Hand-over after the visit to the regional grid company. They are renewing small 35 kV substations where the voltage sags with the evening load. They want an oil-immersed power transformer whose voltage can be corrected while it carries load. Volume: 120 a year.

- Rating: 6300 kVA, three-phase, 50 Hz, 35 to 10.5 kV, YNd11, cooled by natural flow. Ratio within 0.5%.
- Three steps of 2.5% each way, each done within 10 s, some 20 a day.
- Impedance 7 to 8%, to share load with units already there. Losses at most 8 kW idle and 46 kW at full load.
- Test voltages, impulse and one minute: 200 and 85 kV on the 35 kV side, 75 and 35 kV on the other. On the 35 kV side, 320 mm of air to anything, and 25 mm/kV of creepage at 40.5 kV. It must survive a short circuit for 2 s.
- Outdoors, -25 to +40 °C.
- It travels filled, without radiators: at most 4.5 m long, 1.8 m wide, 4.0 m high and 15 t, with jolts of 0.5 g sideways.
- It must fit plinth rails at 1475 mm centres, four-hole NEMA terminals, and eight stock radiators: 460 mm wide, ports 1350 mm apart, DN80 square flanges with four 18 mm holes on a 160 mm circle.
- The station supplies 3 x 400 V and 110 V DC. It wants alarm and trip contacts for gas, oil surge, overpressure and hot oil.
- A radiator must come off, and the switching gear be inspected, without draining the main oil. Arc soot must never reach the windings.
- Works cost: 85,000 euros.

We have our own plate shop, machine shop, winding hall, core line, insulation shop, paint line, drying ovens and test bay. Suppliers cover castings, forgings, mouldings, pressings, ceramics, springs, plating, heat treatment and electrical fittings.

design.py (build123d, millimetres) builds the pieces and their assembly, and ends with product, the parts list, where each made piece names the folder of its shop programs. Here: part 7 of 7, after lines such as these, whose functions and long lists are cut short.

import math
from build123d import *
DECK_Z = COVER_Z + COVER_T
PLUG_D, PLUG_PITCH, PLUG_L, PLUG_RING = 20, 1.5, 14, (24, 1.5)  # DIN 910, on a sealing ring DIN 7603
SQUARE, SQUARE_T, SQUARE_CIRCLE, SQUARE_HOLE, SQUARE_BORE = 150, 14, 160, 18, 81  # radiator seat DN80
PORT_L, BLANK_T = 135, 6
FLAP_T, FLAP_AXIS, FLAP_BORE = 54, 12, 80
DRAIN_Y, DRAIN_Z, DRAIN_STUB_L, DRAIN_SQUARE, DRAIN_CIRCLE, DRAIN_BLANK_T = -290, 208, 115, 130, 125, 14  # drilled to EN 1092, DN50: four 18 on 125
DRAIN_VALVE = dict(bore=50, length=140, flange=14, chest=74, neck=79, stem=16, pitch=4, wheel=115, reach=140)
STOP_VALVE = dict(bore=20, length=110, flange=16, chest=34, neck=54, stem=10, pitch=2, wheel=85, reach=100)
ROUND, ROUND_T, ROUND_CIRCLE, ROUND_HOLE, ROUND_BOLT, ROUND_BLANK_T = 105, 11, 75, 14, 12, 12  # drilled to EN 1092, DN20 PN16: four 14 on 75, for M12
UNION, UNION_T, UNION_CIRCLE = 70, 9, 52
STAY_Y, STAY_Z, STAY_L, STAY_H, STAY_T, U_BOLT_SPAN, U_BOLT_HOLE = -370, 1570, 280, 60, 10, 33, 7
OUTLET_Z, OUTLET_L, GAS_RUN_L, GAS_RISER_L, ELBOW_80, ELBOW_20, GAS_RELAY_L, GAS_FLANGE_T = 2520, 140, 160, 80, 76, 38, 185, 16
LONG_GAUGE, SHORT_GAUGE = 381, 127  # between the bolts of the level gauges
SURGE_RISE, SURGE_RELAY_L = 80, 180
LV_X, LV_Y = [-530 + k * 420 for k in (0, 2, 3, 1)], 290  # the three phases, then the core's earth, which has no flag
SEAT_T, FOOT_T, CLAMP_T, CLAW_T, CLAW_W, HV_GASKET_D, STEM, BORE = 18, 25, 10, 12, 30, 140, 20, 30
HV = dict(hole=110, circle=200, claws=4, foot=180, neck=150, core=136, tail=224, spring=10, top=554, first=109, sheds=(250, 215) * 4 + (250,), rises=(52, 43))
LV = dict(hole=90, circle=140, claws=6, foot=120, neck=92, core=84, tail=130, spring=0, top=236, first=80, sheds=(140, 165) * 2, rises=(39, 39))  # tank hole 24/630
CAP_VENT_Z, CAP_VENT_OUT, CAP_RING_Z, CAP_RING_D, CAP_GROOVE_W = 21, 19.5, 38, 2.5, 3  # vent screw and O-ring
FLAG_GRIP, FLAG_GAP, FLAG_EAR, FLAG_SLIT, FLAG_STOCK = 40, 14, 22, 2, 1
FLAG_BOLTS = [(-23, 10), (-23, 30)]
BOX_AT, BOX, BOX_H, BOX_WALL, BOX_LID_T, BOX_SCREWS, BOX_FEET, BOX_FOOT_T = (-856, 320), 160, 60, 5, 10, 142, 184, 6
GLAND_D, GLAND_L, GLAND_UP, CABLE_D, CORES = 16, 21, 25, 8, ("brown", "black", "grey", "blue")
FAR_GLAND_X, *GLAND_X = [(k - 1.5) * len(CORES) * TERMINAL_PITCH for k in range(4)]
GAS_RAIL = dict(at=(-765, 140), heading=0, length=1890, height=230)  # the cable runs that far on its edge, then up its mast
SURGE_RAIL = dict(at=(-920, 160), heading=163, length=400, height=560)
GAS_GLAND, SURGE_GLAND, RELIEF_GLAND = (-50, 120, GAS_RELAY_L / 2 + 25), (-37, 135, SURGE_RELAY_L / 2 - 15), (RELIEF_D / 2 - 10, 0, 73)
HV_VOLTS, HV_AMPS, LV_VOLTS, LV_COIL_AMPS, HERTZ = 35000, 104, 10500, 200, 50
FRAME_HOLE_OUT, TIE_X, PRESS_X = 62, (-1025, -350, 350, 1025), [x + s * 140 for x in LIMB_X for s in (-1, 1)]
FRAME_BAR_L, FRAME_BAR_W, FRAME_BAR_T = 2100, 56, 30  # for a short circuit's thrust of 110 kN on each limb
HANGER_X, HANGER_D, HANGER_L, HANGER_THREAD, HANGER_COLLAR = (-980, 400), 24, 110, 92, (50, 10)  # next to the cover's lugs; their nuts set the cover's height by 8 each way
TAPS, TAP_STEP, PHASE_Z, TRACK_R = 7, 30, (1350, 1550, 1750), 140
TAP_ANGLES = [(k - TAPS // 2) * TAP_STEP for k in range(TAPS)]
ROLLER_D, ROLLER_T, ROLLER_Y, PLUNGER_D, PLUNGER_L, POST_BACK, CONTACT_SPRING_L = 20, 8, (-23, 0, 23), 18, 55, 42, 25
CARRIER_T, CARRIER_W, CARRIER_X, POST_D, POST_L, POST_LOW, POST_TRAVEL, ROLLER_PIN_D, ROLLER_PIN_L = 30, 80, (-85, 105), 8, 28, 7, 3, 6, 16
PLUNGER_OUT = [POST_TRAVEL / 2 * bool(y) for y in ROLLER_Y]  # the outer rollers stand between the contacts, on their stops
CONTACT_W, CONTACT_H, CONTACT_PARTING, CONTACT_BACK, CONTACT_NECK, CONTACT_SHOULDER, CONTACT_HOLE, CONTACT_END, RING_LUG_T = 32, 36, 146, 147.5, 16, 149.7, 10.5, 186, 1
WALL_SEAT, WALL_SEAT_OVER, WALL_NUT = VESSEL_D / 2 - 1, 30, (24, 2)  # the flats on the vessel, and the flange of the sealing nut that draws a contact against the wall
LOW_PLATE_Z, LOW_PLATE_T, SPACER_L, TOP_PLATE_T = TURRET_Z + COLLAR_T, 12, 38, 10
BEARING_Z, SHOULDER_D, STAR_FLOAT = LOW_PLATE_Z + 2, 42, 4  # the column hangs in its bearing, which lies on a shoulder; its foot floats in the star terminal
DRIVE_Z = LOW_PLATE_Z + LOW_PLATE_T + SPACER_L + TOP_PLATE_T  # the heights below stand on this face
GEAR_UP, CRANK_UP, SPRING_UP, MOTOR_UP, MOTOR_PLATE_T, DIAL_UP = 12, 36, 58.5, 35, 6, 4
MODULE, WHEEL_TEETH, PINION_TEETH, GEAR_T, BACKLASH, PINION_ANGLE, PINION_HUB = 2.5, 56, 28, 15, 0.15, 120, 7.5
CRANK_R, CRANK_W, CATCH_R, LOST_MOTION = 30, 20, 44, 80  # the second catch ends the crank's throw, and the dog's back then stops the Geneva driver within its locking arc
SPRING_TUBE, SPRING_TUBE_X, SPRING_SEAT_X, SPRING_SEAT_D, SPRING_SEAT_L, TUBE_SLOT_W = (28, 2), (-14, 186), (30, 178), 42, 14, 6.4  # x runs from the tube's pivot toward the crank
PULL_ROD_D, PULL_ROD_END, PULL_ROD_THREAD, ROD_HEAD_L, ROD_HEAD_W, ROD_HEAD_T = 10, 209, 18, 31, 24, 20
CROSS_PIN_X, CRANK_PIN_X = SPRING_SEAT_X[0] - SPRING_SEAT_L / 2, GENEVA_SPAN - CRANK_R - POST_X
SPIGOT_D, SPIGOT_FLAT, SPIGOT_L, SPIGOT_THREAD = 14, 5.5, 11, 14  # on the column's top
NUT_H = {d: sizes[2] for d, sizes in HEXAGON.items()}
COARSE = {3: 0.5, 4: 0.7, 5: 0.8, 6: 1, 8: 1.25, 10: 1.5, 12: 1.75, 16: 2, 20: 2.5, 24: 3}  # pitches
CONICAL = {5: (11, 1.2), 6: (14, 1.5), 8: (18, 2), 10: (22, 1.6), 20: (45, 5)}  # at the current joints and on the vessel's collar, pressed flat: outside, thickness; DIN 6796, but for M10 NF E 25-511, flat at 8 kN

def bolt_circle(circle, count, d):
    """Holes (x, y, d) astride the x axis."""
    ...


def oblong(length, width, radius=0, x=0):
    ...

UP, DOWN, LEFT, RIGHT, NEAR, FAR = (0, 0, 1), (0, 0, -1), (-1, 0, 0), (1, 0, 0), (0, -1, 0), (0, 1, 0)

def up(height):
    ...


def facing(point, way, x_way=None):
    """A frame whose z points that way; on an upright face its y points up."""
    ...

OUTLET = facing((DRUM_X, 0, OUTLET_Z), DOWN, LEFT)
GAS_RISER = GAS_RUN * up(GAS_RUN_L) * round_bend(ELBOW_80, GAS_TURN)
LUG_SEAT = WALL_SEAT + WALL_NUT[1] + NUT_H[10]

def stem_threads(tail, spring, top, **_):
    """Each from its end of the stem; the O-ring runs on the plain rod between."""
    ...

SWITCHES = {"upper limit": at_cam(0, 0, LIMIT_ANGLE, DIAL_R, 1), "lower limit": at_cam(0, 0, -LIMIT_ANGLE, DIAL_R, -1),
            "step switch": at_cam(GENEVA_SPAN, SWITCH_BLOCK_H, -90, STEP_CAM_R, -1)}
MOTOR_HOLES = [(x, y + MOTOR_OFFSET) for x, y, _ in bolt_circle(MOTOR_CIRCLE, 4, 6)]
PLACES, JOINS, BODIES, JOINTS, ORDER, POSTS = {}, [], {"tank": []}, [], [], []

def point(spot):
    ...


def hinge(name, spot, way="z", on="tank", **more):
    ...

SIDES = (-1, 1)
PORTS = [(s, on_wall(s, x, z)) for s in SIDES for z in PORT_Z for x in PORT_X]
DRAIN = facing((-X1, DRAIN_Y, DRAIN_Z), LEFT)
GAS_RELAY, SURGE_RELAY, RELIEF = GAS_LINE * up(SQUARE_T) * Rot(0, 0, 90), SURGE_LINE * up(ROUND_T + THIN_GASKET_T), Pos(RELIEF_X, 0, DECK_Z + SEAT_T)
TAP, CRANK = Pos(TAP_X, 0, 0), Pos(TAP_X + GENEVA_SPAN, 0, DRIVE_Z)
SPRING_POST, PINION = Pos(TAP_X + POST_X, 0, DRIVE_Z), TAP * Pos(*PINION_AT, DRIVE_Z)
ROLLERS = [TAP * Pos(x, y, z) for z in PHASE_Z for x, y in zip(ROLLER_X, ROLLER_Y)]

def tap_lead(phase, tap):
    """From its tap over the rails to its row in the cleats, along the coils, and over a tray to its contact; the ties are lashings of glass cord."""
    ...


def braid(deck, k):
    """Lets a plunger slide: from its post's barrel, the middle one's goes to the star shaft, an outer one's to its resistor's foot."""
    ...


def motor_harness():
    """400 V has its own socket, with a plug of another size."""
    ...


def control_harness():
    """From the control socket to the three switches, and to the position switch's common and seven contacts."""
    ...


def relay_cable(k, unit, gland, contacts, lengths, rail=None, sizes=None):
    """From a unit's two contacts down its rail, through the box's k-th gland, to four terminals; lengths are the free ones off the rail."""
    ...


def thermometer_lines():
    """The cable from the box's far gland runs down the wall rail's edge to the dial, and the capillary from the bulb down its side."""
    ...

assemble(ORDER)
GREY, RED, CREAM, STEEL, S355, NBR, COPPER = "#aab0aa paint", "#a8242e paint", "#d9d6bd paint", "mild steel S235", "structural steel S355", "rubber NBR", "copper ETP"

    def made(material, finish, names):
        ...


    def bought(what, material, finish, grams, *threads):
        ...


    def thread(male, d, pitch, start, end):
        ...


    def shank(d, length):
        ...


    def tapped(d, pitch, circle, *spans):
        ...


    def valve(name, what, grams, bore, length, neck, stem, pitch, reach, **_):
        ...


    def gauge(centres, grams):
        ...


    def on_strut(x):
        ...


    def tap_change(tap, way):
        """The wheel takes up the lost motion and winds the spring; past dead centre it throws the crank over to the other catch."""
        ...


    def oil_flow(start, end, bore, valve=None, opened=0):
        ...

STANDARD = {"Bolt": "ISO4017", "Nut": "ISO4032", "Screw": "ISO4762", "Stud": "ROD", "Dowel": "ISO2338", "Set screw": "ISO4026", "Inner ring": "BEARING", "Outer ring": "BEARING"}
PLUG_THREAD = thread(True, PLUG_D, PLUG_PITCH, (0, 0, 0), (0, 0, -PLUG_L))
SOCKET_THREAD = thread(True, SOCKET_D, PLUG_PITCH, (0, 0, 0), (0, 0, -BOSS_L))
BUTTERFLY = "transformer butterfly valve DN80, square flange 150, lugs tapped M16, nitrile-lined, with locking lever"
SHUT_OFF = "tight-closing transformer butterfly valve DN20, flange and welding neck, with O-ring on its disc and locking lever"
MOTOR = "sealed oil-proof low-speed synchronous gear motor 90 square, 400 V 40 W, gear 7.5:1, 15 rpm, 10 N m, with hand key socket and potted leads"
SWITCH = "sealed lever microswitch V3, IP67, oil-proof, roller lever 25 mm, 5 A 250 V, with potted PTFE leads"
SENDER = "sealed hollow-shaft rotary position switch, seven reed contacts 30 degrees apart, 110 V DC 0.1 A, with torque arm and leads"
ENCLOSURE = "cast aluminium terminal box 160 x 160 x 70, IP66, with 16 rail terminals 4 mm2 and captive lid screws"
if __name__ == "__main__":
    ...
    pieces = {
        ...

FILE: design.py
        **made("alloy steel 42CrMo4", "dark grey steel", "Geneva wheel, Crank dog, Crank pin, Pivot pin, Brake washer"),
        **made("aluminium 5052-H32", "aluminium", "Position dial"),
        **{name: {"bought": f"{STANDARD[kind]} {size}"} for name in PLACES for kind, _, size in [name.rpartition(" ")] if kind in STANDARD},
        **{f"Fibre bolt M10x{length}": bought(f"insulating hexagon flange bolt M10 x {length}, glass-epoxy", "G10 laminate", "#a9a65c plastic", grams, shank(10, length))
           for length, grams in ((50, 11), (100, 18))},
        **{f"{use} screw M{d}x{length}": bought(f"socket screw with captive conical washer DIN 6900-5, M{d} x {length}, 8.8", "bolt steel 23MnB4", "zinc steel", grams, shank(d, length - CONICAL[d][1]))
           for use, d, length, grams in (("Contact", 5, 16, 5), ("Contact", 8, 20, 18), ("Collar", 6, 25, 9))},
        **{f"Contact nut M{d}": bought(f"hexagon nut M{d} with captive conical washer {washer}, A2", "stainless steel 304", "stainless steel", grams, thread(False, d, COARSE[d], (0, 0, 0), (0, 0, CONICAL[d][1] + NUT_H[d])))
           for d, washer, grams in ((10, "NF E 25-511", 14), (20, "DIN 6796", 113))},
        "Sealing nut M10": bought("self-sealing hexagon flange nut M10, flange 24, with an FKM ring that seals on thread and face", "brass", "silver", 15, thread(False, 10, COARSE[10], (0, 0, 0), (0, 0, LUG_SEAT - WALL_SEAT))),
        **{"LV link " + phase: bought(f"laminated copper flexible 50 x 5, foils of 0.2, {length} long, press-welded ends, one hole 21", COPPER, "copper", grams)
           for phase, length, grams in (("A", 315, 685), ("B", 270, 585), ("C", 225, 485))},
        "Brake bolt": bought("hexagon flange bolt DIN 6921, M10 x 60, 8.8, fully threaded, with locking patch", "bolt steel 23MnB4", "zinc steel", 48, shank(10, 60)),
        "Stud M20x1270": {"bought": "ROD M20x1270", "material": "bolt steel 23MnB4"},
        "Stem spring": bought("stack of five disc springs DIN 2093 B 40, in series", "spring steel", "blackened spring steel", 55),
        "Brass nut M20": {"bought": "ISO4032 M20", "material": "brass", "finish": "nickel"},
        "Bolt M20x380": bought("hexagon bolt DIN 931, M20 x 380, 8.8", "bolt steel 23MnB4", "blackened steel", 1010, thread(True, 20, COARSE[20], (0, 0, -315), (0, 0, -380))),
        "Oil plug": bought("screw plug DIN910 M20x1.5, steel, hexagon head 19, with copper sealing ring", STEEL, "zinc steel", 69, thread(True, PLUG_D, PLUG_PITCH, (0, 0, 0), (0, 0, PLUG_RING[1] - PLUG_L))),
        "Vent screw": bought("self-sealing pan head screw M6 x 8, with an O-ring under its head", "brass", "nickel", 5, shank(6, 8)),
        "Stem ring": {"bought": f"ORING {STEM}x{CAP_RING_D}", "material": NBR, "finish": "black rubber"},
        "Butterfly body": bought(BUTTERFLY, STEEL, GREY, 4800, *tapped(16, 2, SQUARE_CIRCLE, (0, FLAP_T))),
        "Butterfly disc": bought(BUTTERFLY, STEEL, GREY, 400),
        "Shut-off body": bought(SHUT_OFF, STEEL, GREY, 810),
        "Shut-off disc": bought(SHUT_OFF, STEEL, GREY, 55),
        **valve("Drain valve", "transformer drain valve DN50 PN10, square flanges", (7000, 1500), **DRAIN_VALVE),
        **valve("Stop valve", "flanged stop valve DN20 PN16", (2200, 400), **STOP_VALVE),
        "U bolt": bought("U-bolt M6 for DN20 pipe", STEEL, "zinc steel", 25, *[thread(True, 6, 1, (s * U_BOLT_SPAN / 2, 0, 10), (s * U_BOLT_SPAN / 2, 0, 30)) for s in SIDES]),
        "Small elbow": bought("butt-welding elbow 90 degrees, 26.9 x 2.6, R38", STEEL, GREY, 90),
        "Large elbow": bought("butt-welding elbow, short radius, 88.9 x 4, R76", STEEL, GREY, 1000),
        "Gas bellows": bought("metal bellows expansion joint DN80, 160 long, steel weld ends, 15 axial and 6 lateral each way", STEEL, GREY, 1100),
        "Relief valve": bought("transformer pressure relief valve DN80, opens at 55 kPa, with signal pin, two contacts and their cable", "aluminium", "#55504c paint", 2500),
        "Thermometer": bought("capillary oil thermometer, dial 150, 0 to 120 C, with alarm and trip contacts and their cable, IP55", "aluminium", GREY, 2200),
        "Thermometer bulb": bought("bulb of the capillary oil thermometer, with its gland M20x1.5", "stainless steel 304", "stainless steel", 170, PLUG_THREAD),
        "Gas relay": bought("gas and surge relay DN80, two floats, alarm and trip contacts, with cable", "aluminium", "#6f6b69 paint", 7000, *tapped(16, 2, SQUARE_CIRCLE, (0, GAS_FLANGE_T), (GAS_RELAY_L, GAS_RELAY_L - GAS_FLANGE_T))),
        "Surge relay": bought("tap changer oil surge relay DN20, trip and signal contacts, with cable", "aluminium", "#7d7276 paint", 3500, *tapped(ROUND_BOLT, COARSE[ROUND_BOLT], ROUND_CIRCLE, (0, GAS_FLANGE_T), (SURGE_RELAY_L, SURGE_RELAY_L - GAS_FLANGE_T))),
        "Breather": bought("silica gel breather 1 kg with oil cup", "aluminium", GREY, 2600, *tapped(8, 1.25, UNION_CIRCLE, (0, UNION_T))),
        "Filler breather": bought("desiccant filler breather M20x1.5", "aluminium", GREY, 180, PLUG_THREAD),
        "Long level gauge": gauge(LONG_GAUGE, 327),
        "Short level gauge": gauge(SHORT_GAUGE, 150),
        "Sight glass": bought("oil sight glass M33x1.5, with its seal", "glass", "clear", 60, thread(True, 33, 1.5, (0, 0, 0), (0, 0, -14))),
        "Bursting disc": bought("bursting disc DN80 in its flanged holder with bonded nitrile seal, bursts at 3 bar", "aluminium", GREY, 360),
        "Control socket": bought("oil-tight bulkhead feed-through M32x1.5, a sealed M23 socket at each end, 16 pins, 160 V 5 A, with cap", "brass", "nickel", 300, SOCKET_THREAD),
        "Motor socket": bought("oil-tight bulkhead feed-through M32x1.5, a sealed M17 socket at each end, 4 pins, 630 V 10 A, with cap", "brass", "nickel", 300, SOCKET_THREAD),
        "Terminal box": bought(ENCLOSURE, "aluminium", GREY, 1100, *[thread(False, 5, 0.8, (x, y, BOX_H), (x, y, BOX_H - 15)) for x, y, _ in oblong(BOX_SCREWS, BOX_SCREWS)],
                               *[thread(False, d, 1.5, (x, s * BOX / 2, GLAND_UP), (x, s * (BOX / 2 - BOX_WALL), GLAND_UP)) for d, s, row in ((GLAND_D, -1, GLAND_X), (GLAND_D, 1, [FAR_GLAND_X]), (PLUG_D, 1, [0])) for x in row]),
        "Terminal box lid": bought(ENCLOSURE, "aluminium", GREY, 300, *[thread(True, 5, 0.8, (x, y, 0), (x, y, -10)) for x, y, _ in oblong(BOX_SCREWS, BOX_SCREWS)]),
        "Cable gland": bought("brass cable gland M16 x 1.5, cable 5 to 9 mm, IP68", "brass", "nickel", 26, thread(True, GLAND_D, 1.5, (0, 0, 0), (0, 0, -6))),
        "Transition resistor": bought("oval pulse resistor 2.4 ohm, 10 kJ, bare 1.6 mm nichrome wire on a ceramic former 45 x 18 x 90, with bolting feet", "ceramic", "dark grey steel", 230),
        "Tap motor case": bought(MOTOR, "aluminium", "dark grey paint", 3700, *[thread(False, 6, 1, (x, y, 0), (x, y, 12)) for x, y in MOTOR_HOLES]),
        "Tap motor shaft": bought(MOTOR, "steel C45", "steel", 60),
        "Switch body": bought(SWITCH, "pbt", "black plastic", 6.1),
        "Switch lever": bought(SWITCH, "stainless steel 304", "stainless steel", 0.84),
        "Position switch case": bought(SENDER, "pbt", "black plastic", 45),
        "Position switch rotor": bought(SENDER, "brass", "brass", 28),
        "Circlip": bought("shaft circlip DIN 471 40 x 1.75, groove 37.5 x 1.85", "spring steel", "blackened spring steel", 6),
        "Cable lug": bought("compression cable lug DIN 46235, 50 mm2, M10", COPPER, "tin", 44),
        "Contact band": bought("louvred contact band for a 30 pin, 18 wide, 600 A", "beryllium copper", "silver", 8),
    }
    for name in ("Core earth strap", "Contact band", "Circlip"):
        pieces[name]["flexible"] = True
    for name, kind in (("HV", HV), ("LV", LV)):
        pieces[name + " seat"]["threads"] = [thread(False, d, 1.5, (x, y, SEAT_T), (x, y, 0)) for x, y, d in bolt_circle(kind["circle"], kind["claws"], 10)]
        pieces[name + " stem"]["threads"] = [thread(True, STEM, COARSE[STEM], (0, 0, a), (0, 0, b)) for a, b in stem_threads(**kind)]
    pieces["Terminal flag"]["threads"] = [thread(False, STEM, COARSE[STEM], (0, 0, 0), (0, 0, FLAG_GRIP))]
    pieces["Terminal flag"]["threads"] += [thread(False, 8, COARSE[8], (-FLAG_SLIT / 2, y, z), (-FLAG_EAR / 2, y, z)) for y, z in FLAG_BOLTS]
    pieces["Fixed contact"]["threads"] = [thread(True, 10, COARSE[10], (CONTACT_END, 0, 0), (WALL_SEAT - 3, 0, 0))]
    pieces["Hanger"]["threads"] = [thread(True, HANGER_D, COARSE[HANGER_D], (0, 0, HANGER_L), (0, 0, HANGER_L - HANGER_THREAD))]
    stub_top = DRIVE_Z + DIAL_UP + SPIGOT_L + SPIGOT_THREAD - BEARING_Z
    pieces["Column stub"]["threads"] = [thread(True, 10, COARSE[10], (0, 0, stub_top), (0, 0, stub_top - SPIGOT_THREAD + 2.5))]
    rod_end = PULL_ROD_END - CROSS_PIN_X
    pieces["Pull rod"]["threads"] = [thread(True, PULL_ROD_D, COARSE[PULL_ROD_D], (0, 0, rod_end), (0, 0, rod_end - PULL_ROD_THREAD))]
    pieces["Rod head"]["threads"] = [thread(False, PULL_ROD_D, COARSE[PULL_ROD_D], (-ROD_HEAD_L, 0, 0), (PULL_ROD_THREAD - ROD_HEAD_L, 0, 0))]
    for name, row in (("Anchor bar", TIE_X), ("Press bar", PRESS_X)):
        pieces[name]["threads"] = [thread(False, 20, COARSE[20], (x, 0, FRAME_BAR_T), (x, 0, 0)) for x in row]

    hinge("tap drive", CRANK)  # one turn for each tap; the limit switches and the column's stop end it at three turns each way
    hinge("tap motor", PINION)
    hinge("crank", CRANK, on="tap drive", range=[-LOST_MOTION, LOST_MOTION])  # goes round with the drive wheel, free between its two catches
    hinge("spring tube", SPRING_POST * up(SPRING_UP))
    JOINTS.append({"name": "pull rod", "type": "slide", "on": "spring tube", "moves": "pull rod", "at": on_strut(CROSS_PIN_X), "axis": RIGHT, "range": [0, 2 * CRANK_R]})
    hinge("geneva driver", CRANK)  # its brake holds it between throws
    hinge("column", TAP * up(LOW_PLATE_Z), range=[TAP_ANGLES[0], TAP_ANGLES[-1]])
    NEAR_VALVES = [f"radiator valve {k + 1}" for k in range(len(PORTS) // 2)]

    product = {
        "name": "Oil-immersed power transformer 6300 kVA, 35/10.5 kV, with on-load tap changer",
        "yearly": 120,
        "pieces": pieces,
        "bodies": BODIES,
        "joins": JOINS,
        "joints": JOINTS,
        "stops": [{"joint": "column", "at": end, "between": ["Geneva wheel-1", "Dowel 10x35-1"]} for end in (TAP_ANGLES[0], TAP_ANGLES[-1])]
                 + [{"joint": "crank", "at": s * LOST_MOTION, "between": ["Spring crank-1", catch]} for s, catch in zip(SIDES, ("Catch buffer-1", "Catch buffer-2"))],
        "couples": [{"follows": "tap motor", "drive": "tap drive", "ratio": -WHEEL_TEETH / PINION_TEETH, "between": ["Motor pinion-1", "Drive wheel-1"]}],

        "followers": [{"joint": "geneva driver", "between": ["Dowel 10x35-2", "Crank dog-1"], "pushed": True},
                      {"joint": "column", "between": ["Geneva wheel-1", "Dowel 10x35-2"], "pushed": True},
                      *[{"joint": name, "between": [f"Switch lever-{k + 1}", "Position dial-1" if "limit" in name else "Drive wheel-1"], "toward": -1} for k, name in enumerate(SWITCHES)]],
        "loops": [{"between": ["pull rod", "crank"], "at": on_strut(CRANK_PIN_X), "axis": UP}],
        "springs": [{"copy": "Drive spring-1", "from": ["pull rod", on_strut(SPRING_SEAT_X[0])], "to": ["spring tube", on_strut(SPRING_SEAT_X[1])]}],
        # Supply: 35 kV, 104 A from the substation's circuit breaker at the HV flags, with the star point at the first bushing; 10.5 kV, 346 A out at the LV flags.
        # Supply: 3 x 400 V, 0.2 A from the motor breaker of the substation's tap controller, by the motor socket, to the tap motor.
        # Supply: 110 V DC, 0.1 A from the same controller's fuse, by the control socket, through the two limit switches, the step switch and the position switch, and back to its inputs and tap display.
        # Supply: 110 V DC, 0.5 A from a fuse in the substation's protection panel, by the terminal box, through the contacts of the thermometer (terminals 1 to 4; alarm at 85 C, trip at 100),
        # the surge relay (5 to 8), the relief valve (9 to 12) and the gas relay (13 to 16), and back to its alarm and trip inputs.
        "drives": [{"joint": "tap drive", "by": ["Tap motor case-1", "Tap motor shaft-1"], "rated": 19, "peak": 19, "speed": 45, "brake": False}],
        "harnesses": [*[tap_lead(phase, tap) for phase in range(3) for tap in range(TAPS)], *[braid(deck, k) for deck in range(3) for k in range(3)], motor_harness(), control_harness(), *thermometer_lines(),
                      relay_cable(0, "Surge relay", SURGE_RELAY * facing(SURGE_GLAND, LEFT), ("surge trip", "surge signal"), [335, 120, 75], "Short cable rail-1", SURGE_RAIL),
                      relay_cable(1, "Relief valve", RELIEF * facing(RELIEF_GLAND, RIGHT), ("relief trip", "relief signal"), [305, 75]),
                      relay_cable(2, "Gas relay", GAS_RELAY * facing(GAS_GLAND, LEFT), ("gas trip", "gas alarm"), [365, 130, 75], "Long cable rail-1", GAS_RAIL)],
        "order": ORDER,
        "show": [{"move": {name: 90 for name in NEAR_VALVES}, "seconds": 1},
                 *[move for tap in range(TAPS // 2) for move in tap_change(tap, 1)],
                 *[move for tap in range(TAPS // 2, -(TAPS // 2), -1) for move in tap_change(tap, -1)],
                 {"move": {"drain valve": 2520, "suction valve": 1800, "return valve": 1800, "fill valve": 1800}, "seconds": 1.5}],
        "fills": [{"in": "Floor-1", "of": "mineral oil", "litres": 3000}, {"in": "Conservator shell-1", "of": "mineral oil", "litres": 230},
                  {"in": "Oil vessel-1", "of": "mineral oil", "litres": 58}, {"in": "Turret shell-1", "of": "mineral oil", "litres": 30},
                  {"in": "Small conservator shell-1", "of": "mineral oil", "litres": 6}],
        "spec": {
            "volts": HV_VOLTS, "amps": HV_AMPS, "hz": HERTZ, "ka": 1.4, "bil_kv": 200, "watts_lost": 45700, "cooling": "ONAN", "ip": "IP55",
            "grams": 12_000_000,
            "mates": [["Square flange-1", "radiator seat", point(PORTS[0][1] * up(PORT_L + SQUARE_T)), NEAR],
                      ["Terminal flag-1", "NEMA pad 4"], ["Terminal flag-5", "NEMA pad 4"],
                      ["LV seat-1", "tank hole 24/630", [LV_X[0], LV_Y, DECK_Z + SEAT_T], UP]],
            "loads": [{"in": "Side wall-1", "bar": 0.72}],  # the relief valve's 55 kPa, and the head of oil at the floor
            "flows": [oil_flow(DRAIN * up(20), DRAIN * up(DRAIN_STUB_L + DRAIN_VALVE["length"]), 30, "drain valve", 4500),
                      oil_flow(PORTS[0][1] * up(20), PORTS[0][1] * Pos(0, 25, PORT_L + SQUARE_T + FLAP_T - 3), 25, "radiator valve 1", 90),
                      oil_flow(OUTLET * up(-OUTLET_L / 2), GAS_RISER * up(GAS_RISER_L / 2), 25)],
            "swap": {"pull": UP, "grip": "Cover lug-1", "release": "rim bolts", "live": False, "tools": True},  # the conservator, which overhangs the cover, comes off first, with gas relay, service pipes, thermometer and cover bond
        },
    }
    for k, roller in enumerate(ROLLERS):  # each plunger's spring presses its roller on the contacts of one phase
        name, deck, ends = f"plunger {k + 1}", k // 3, [s * POST_TRAVEL / 2 - PLUNGER_OUT[k % 3] for s in SIDES]
        JOINTS.append({"name": name, "type": "slide", "on": "column", "moves": name, "at": point(roller), "axis": RIGHT, "range": ends})
        product["stops"] += [{"joint": name, "at": end, "between": [POSTS[k], f"Contact carrier-{deck + 1}"]} for end in ends]
        product["followers"].append({"joint": name, "between": [f"Contact roller-{k + 1}", *(f"Fixed contact-{deck * TAPS + tap + 1}" for tap in range(TAPS))], "toward": 1})
        product["springs"].append({"copy": f"Contact spring-{k + 1}", "from": ["column", point(roller * Pos(-PLUNGER_L - CONTACT_SPRING_L, 0))], "to": [name, point(roller * Pos(-PLUNGER_L, 0))]})
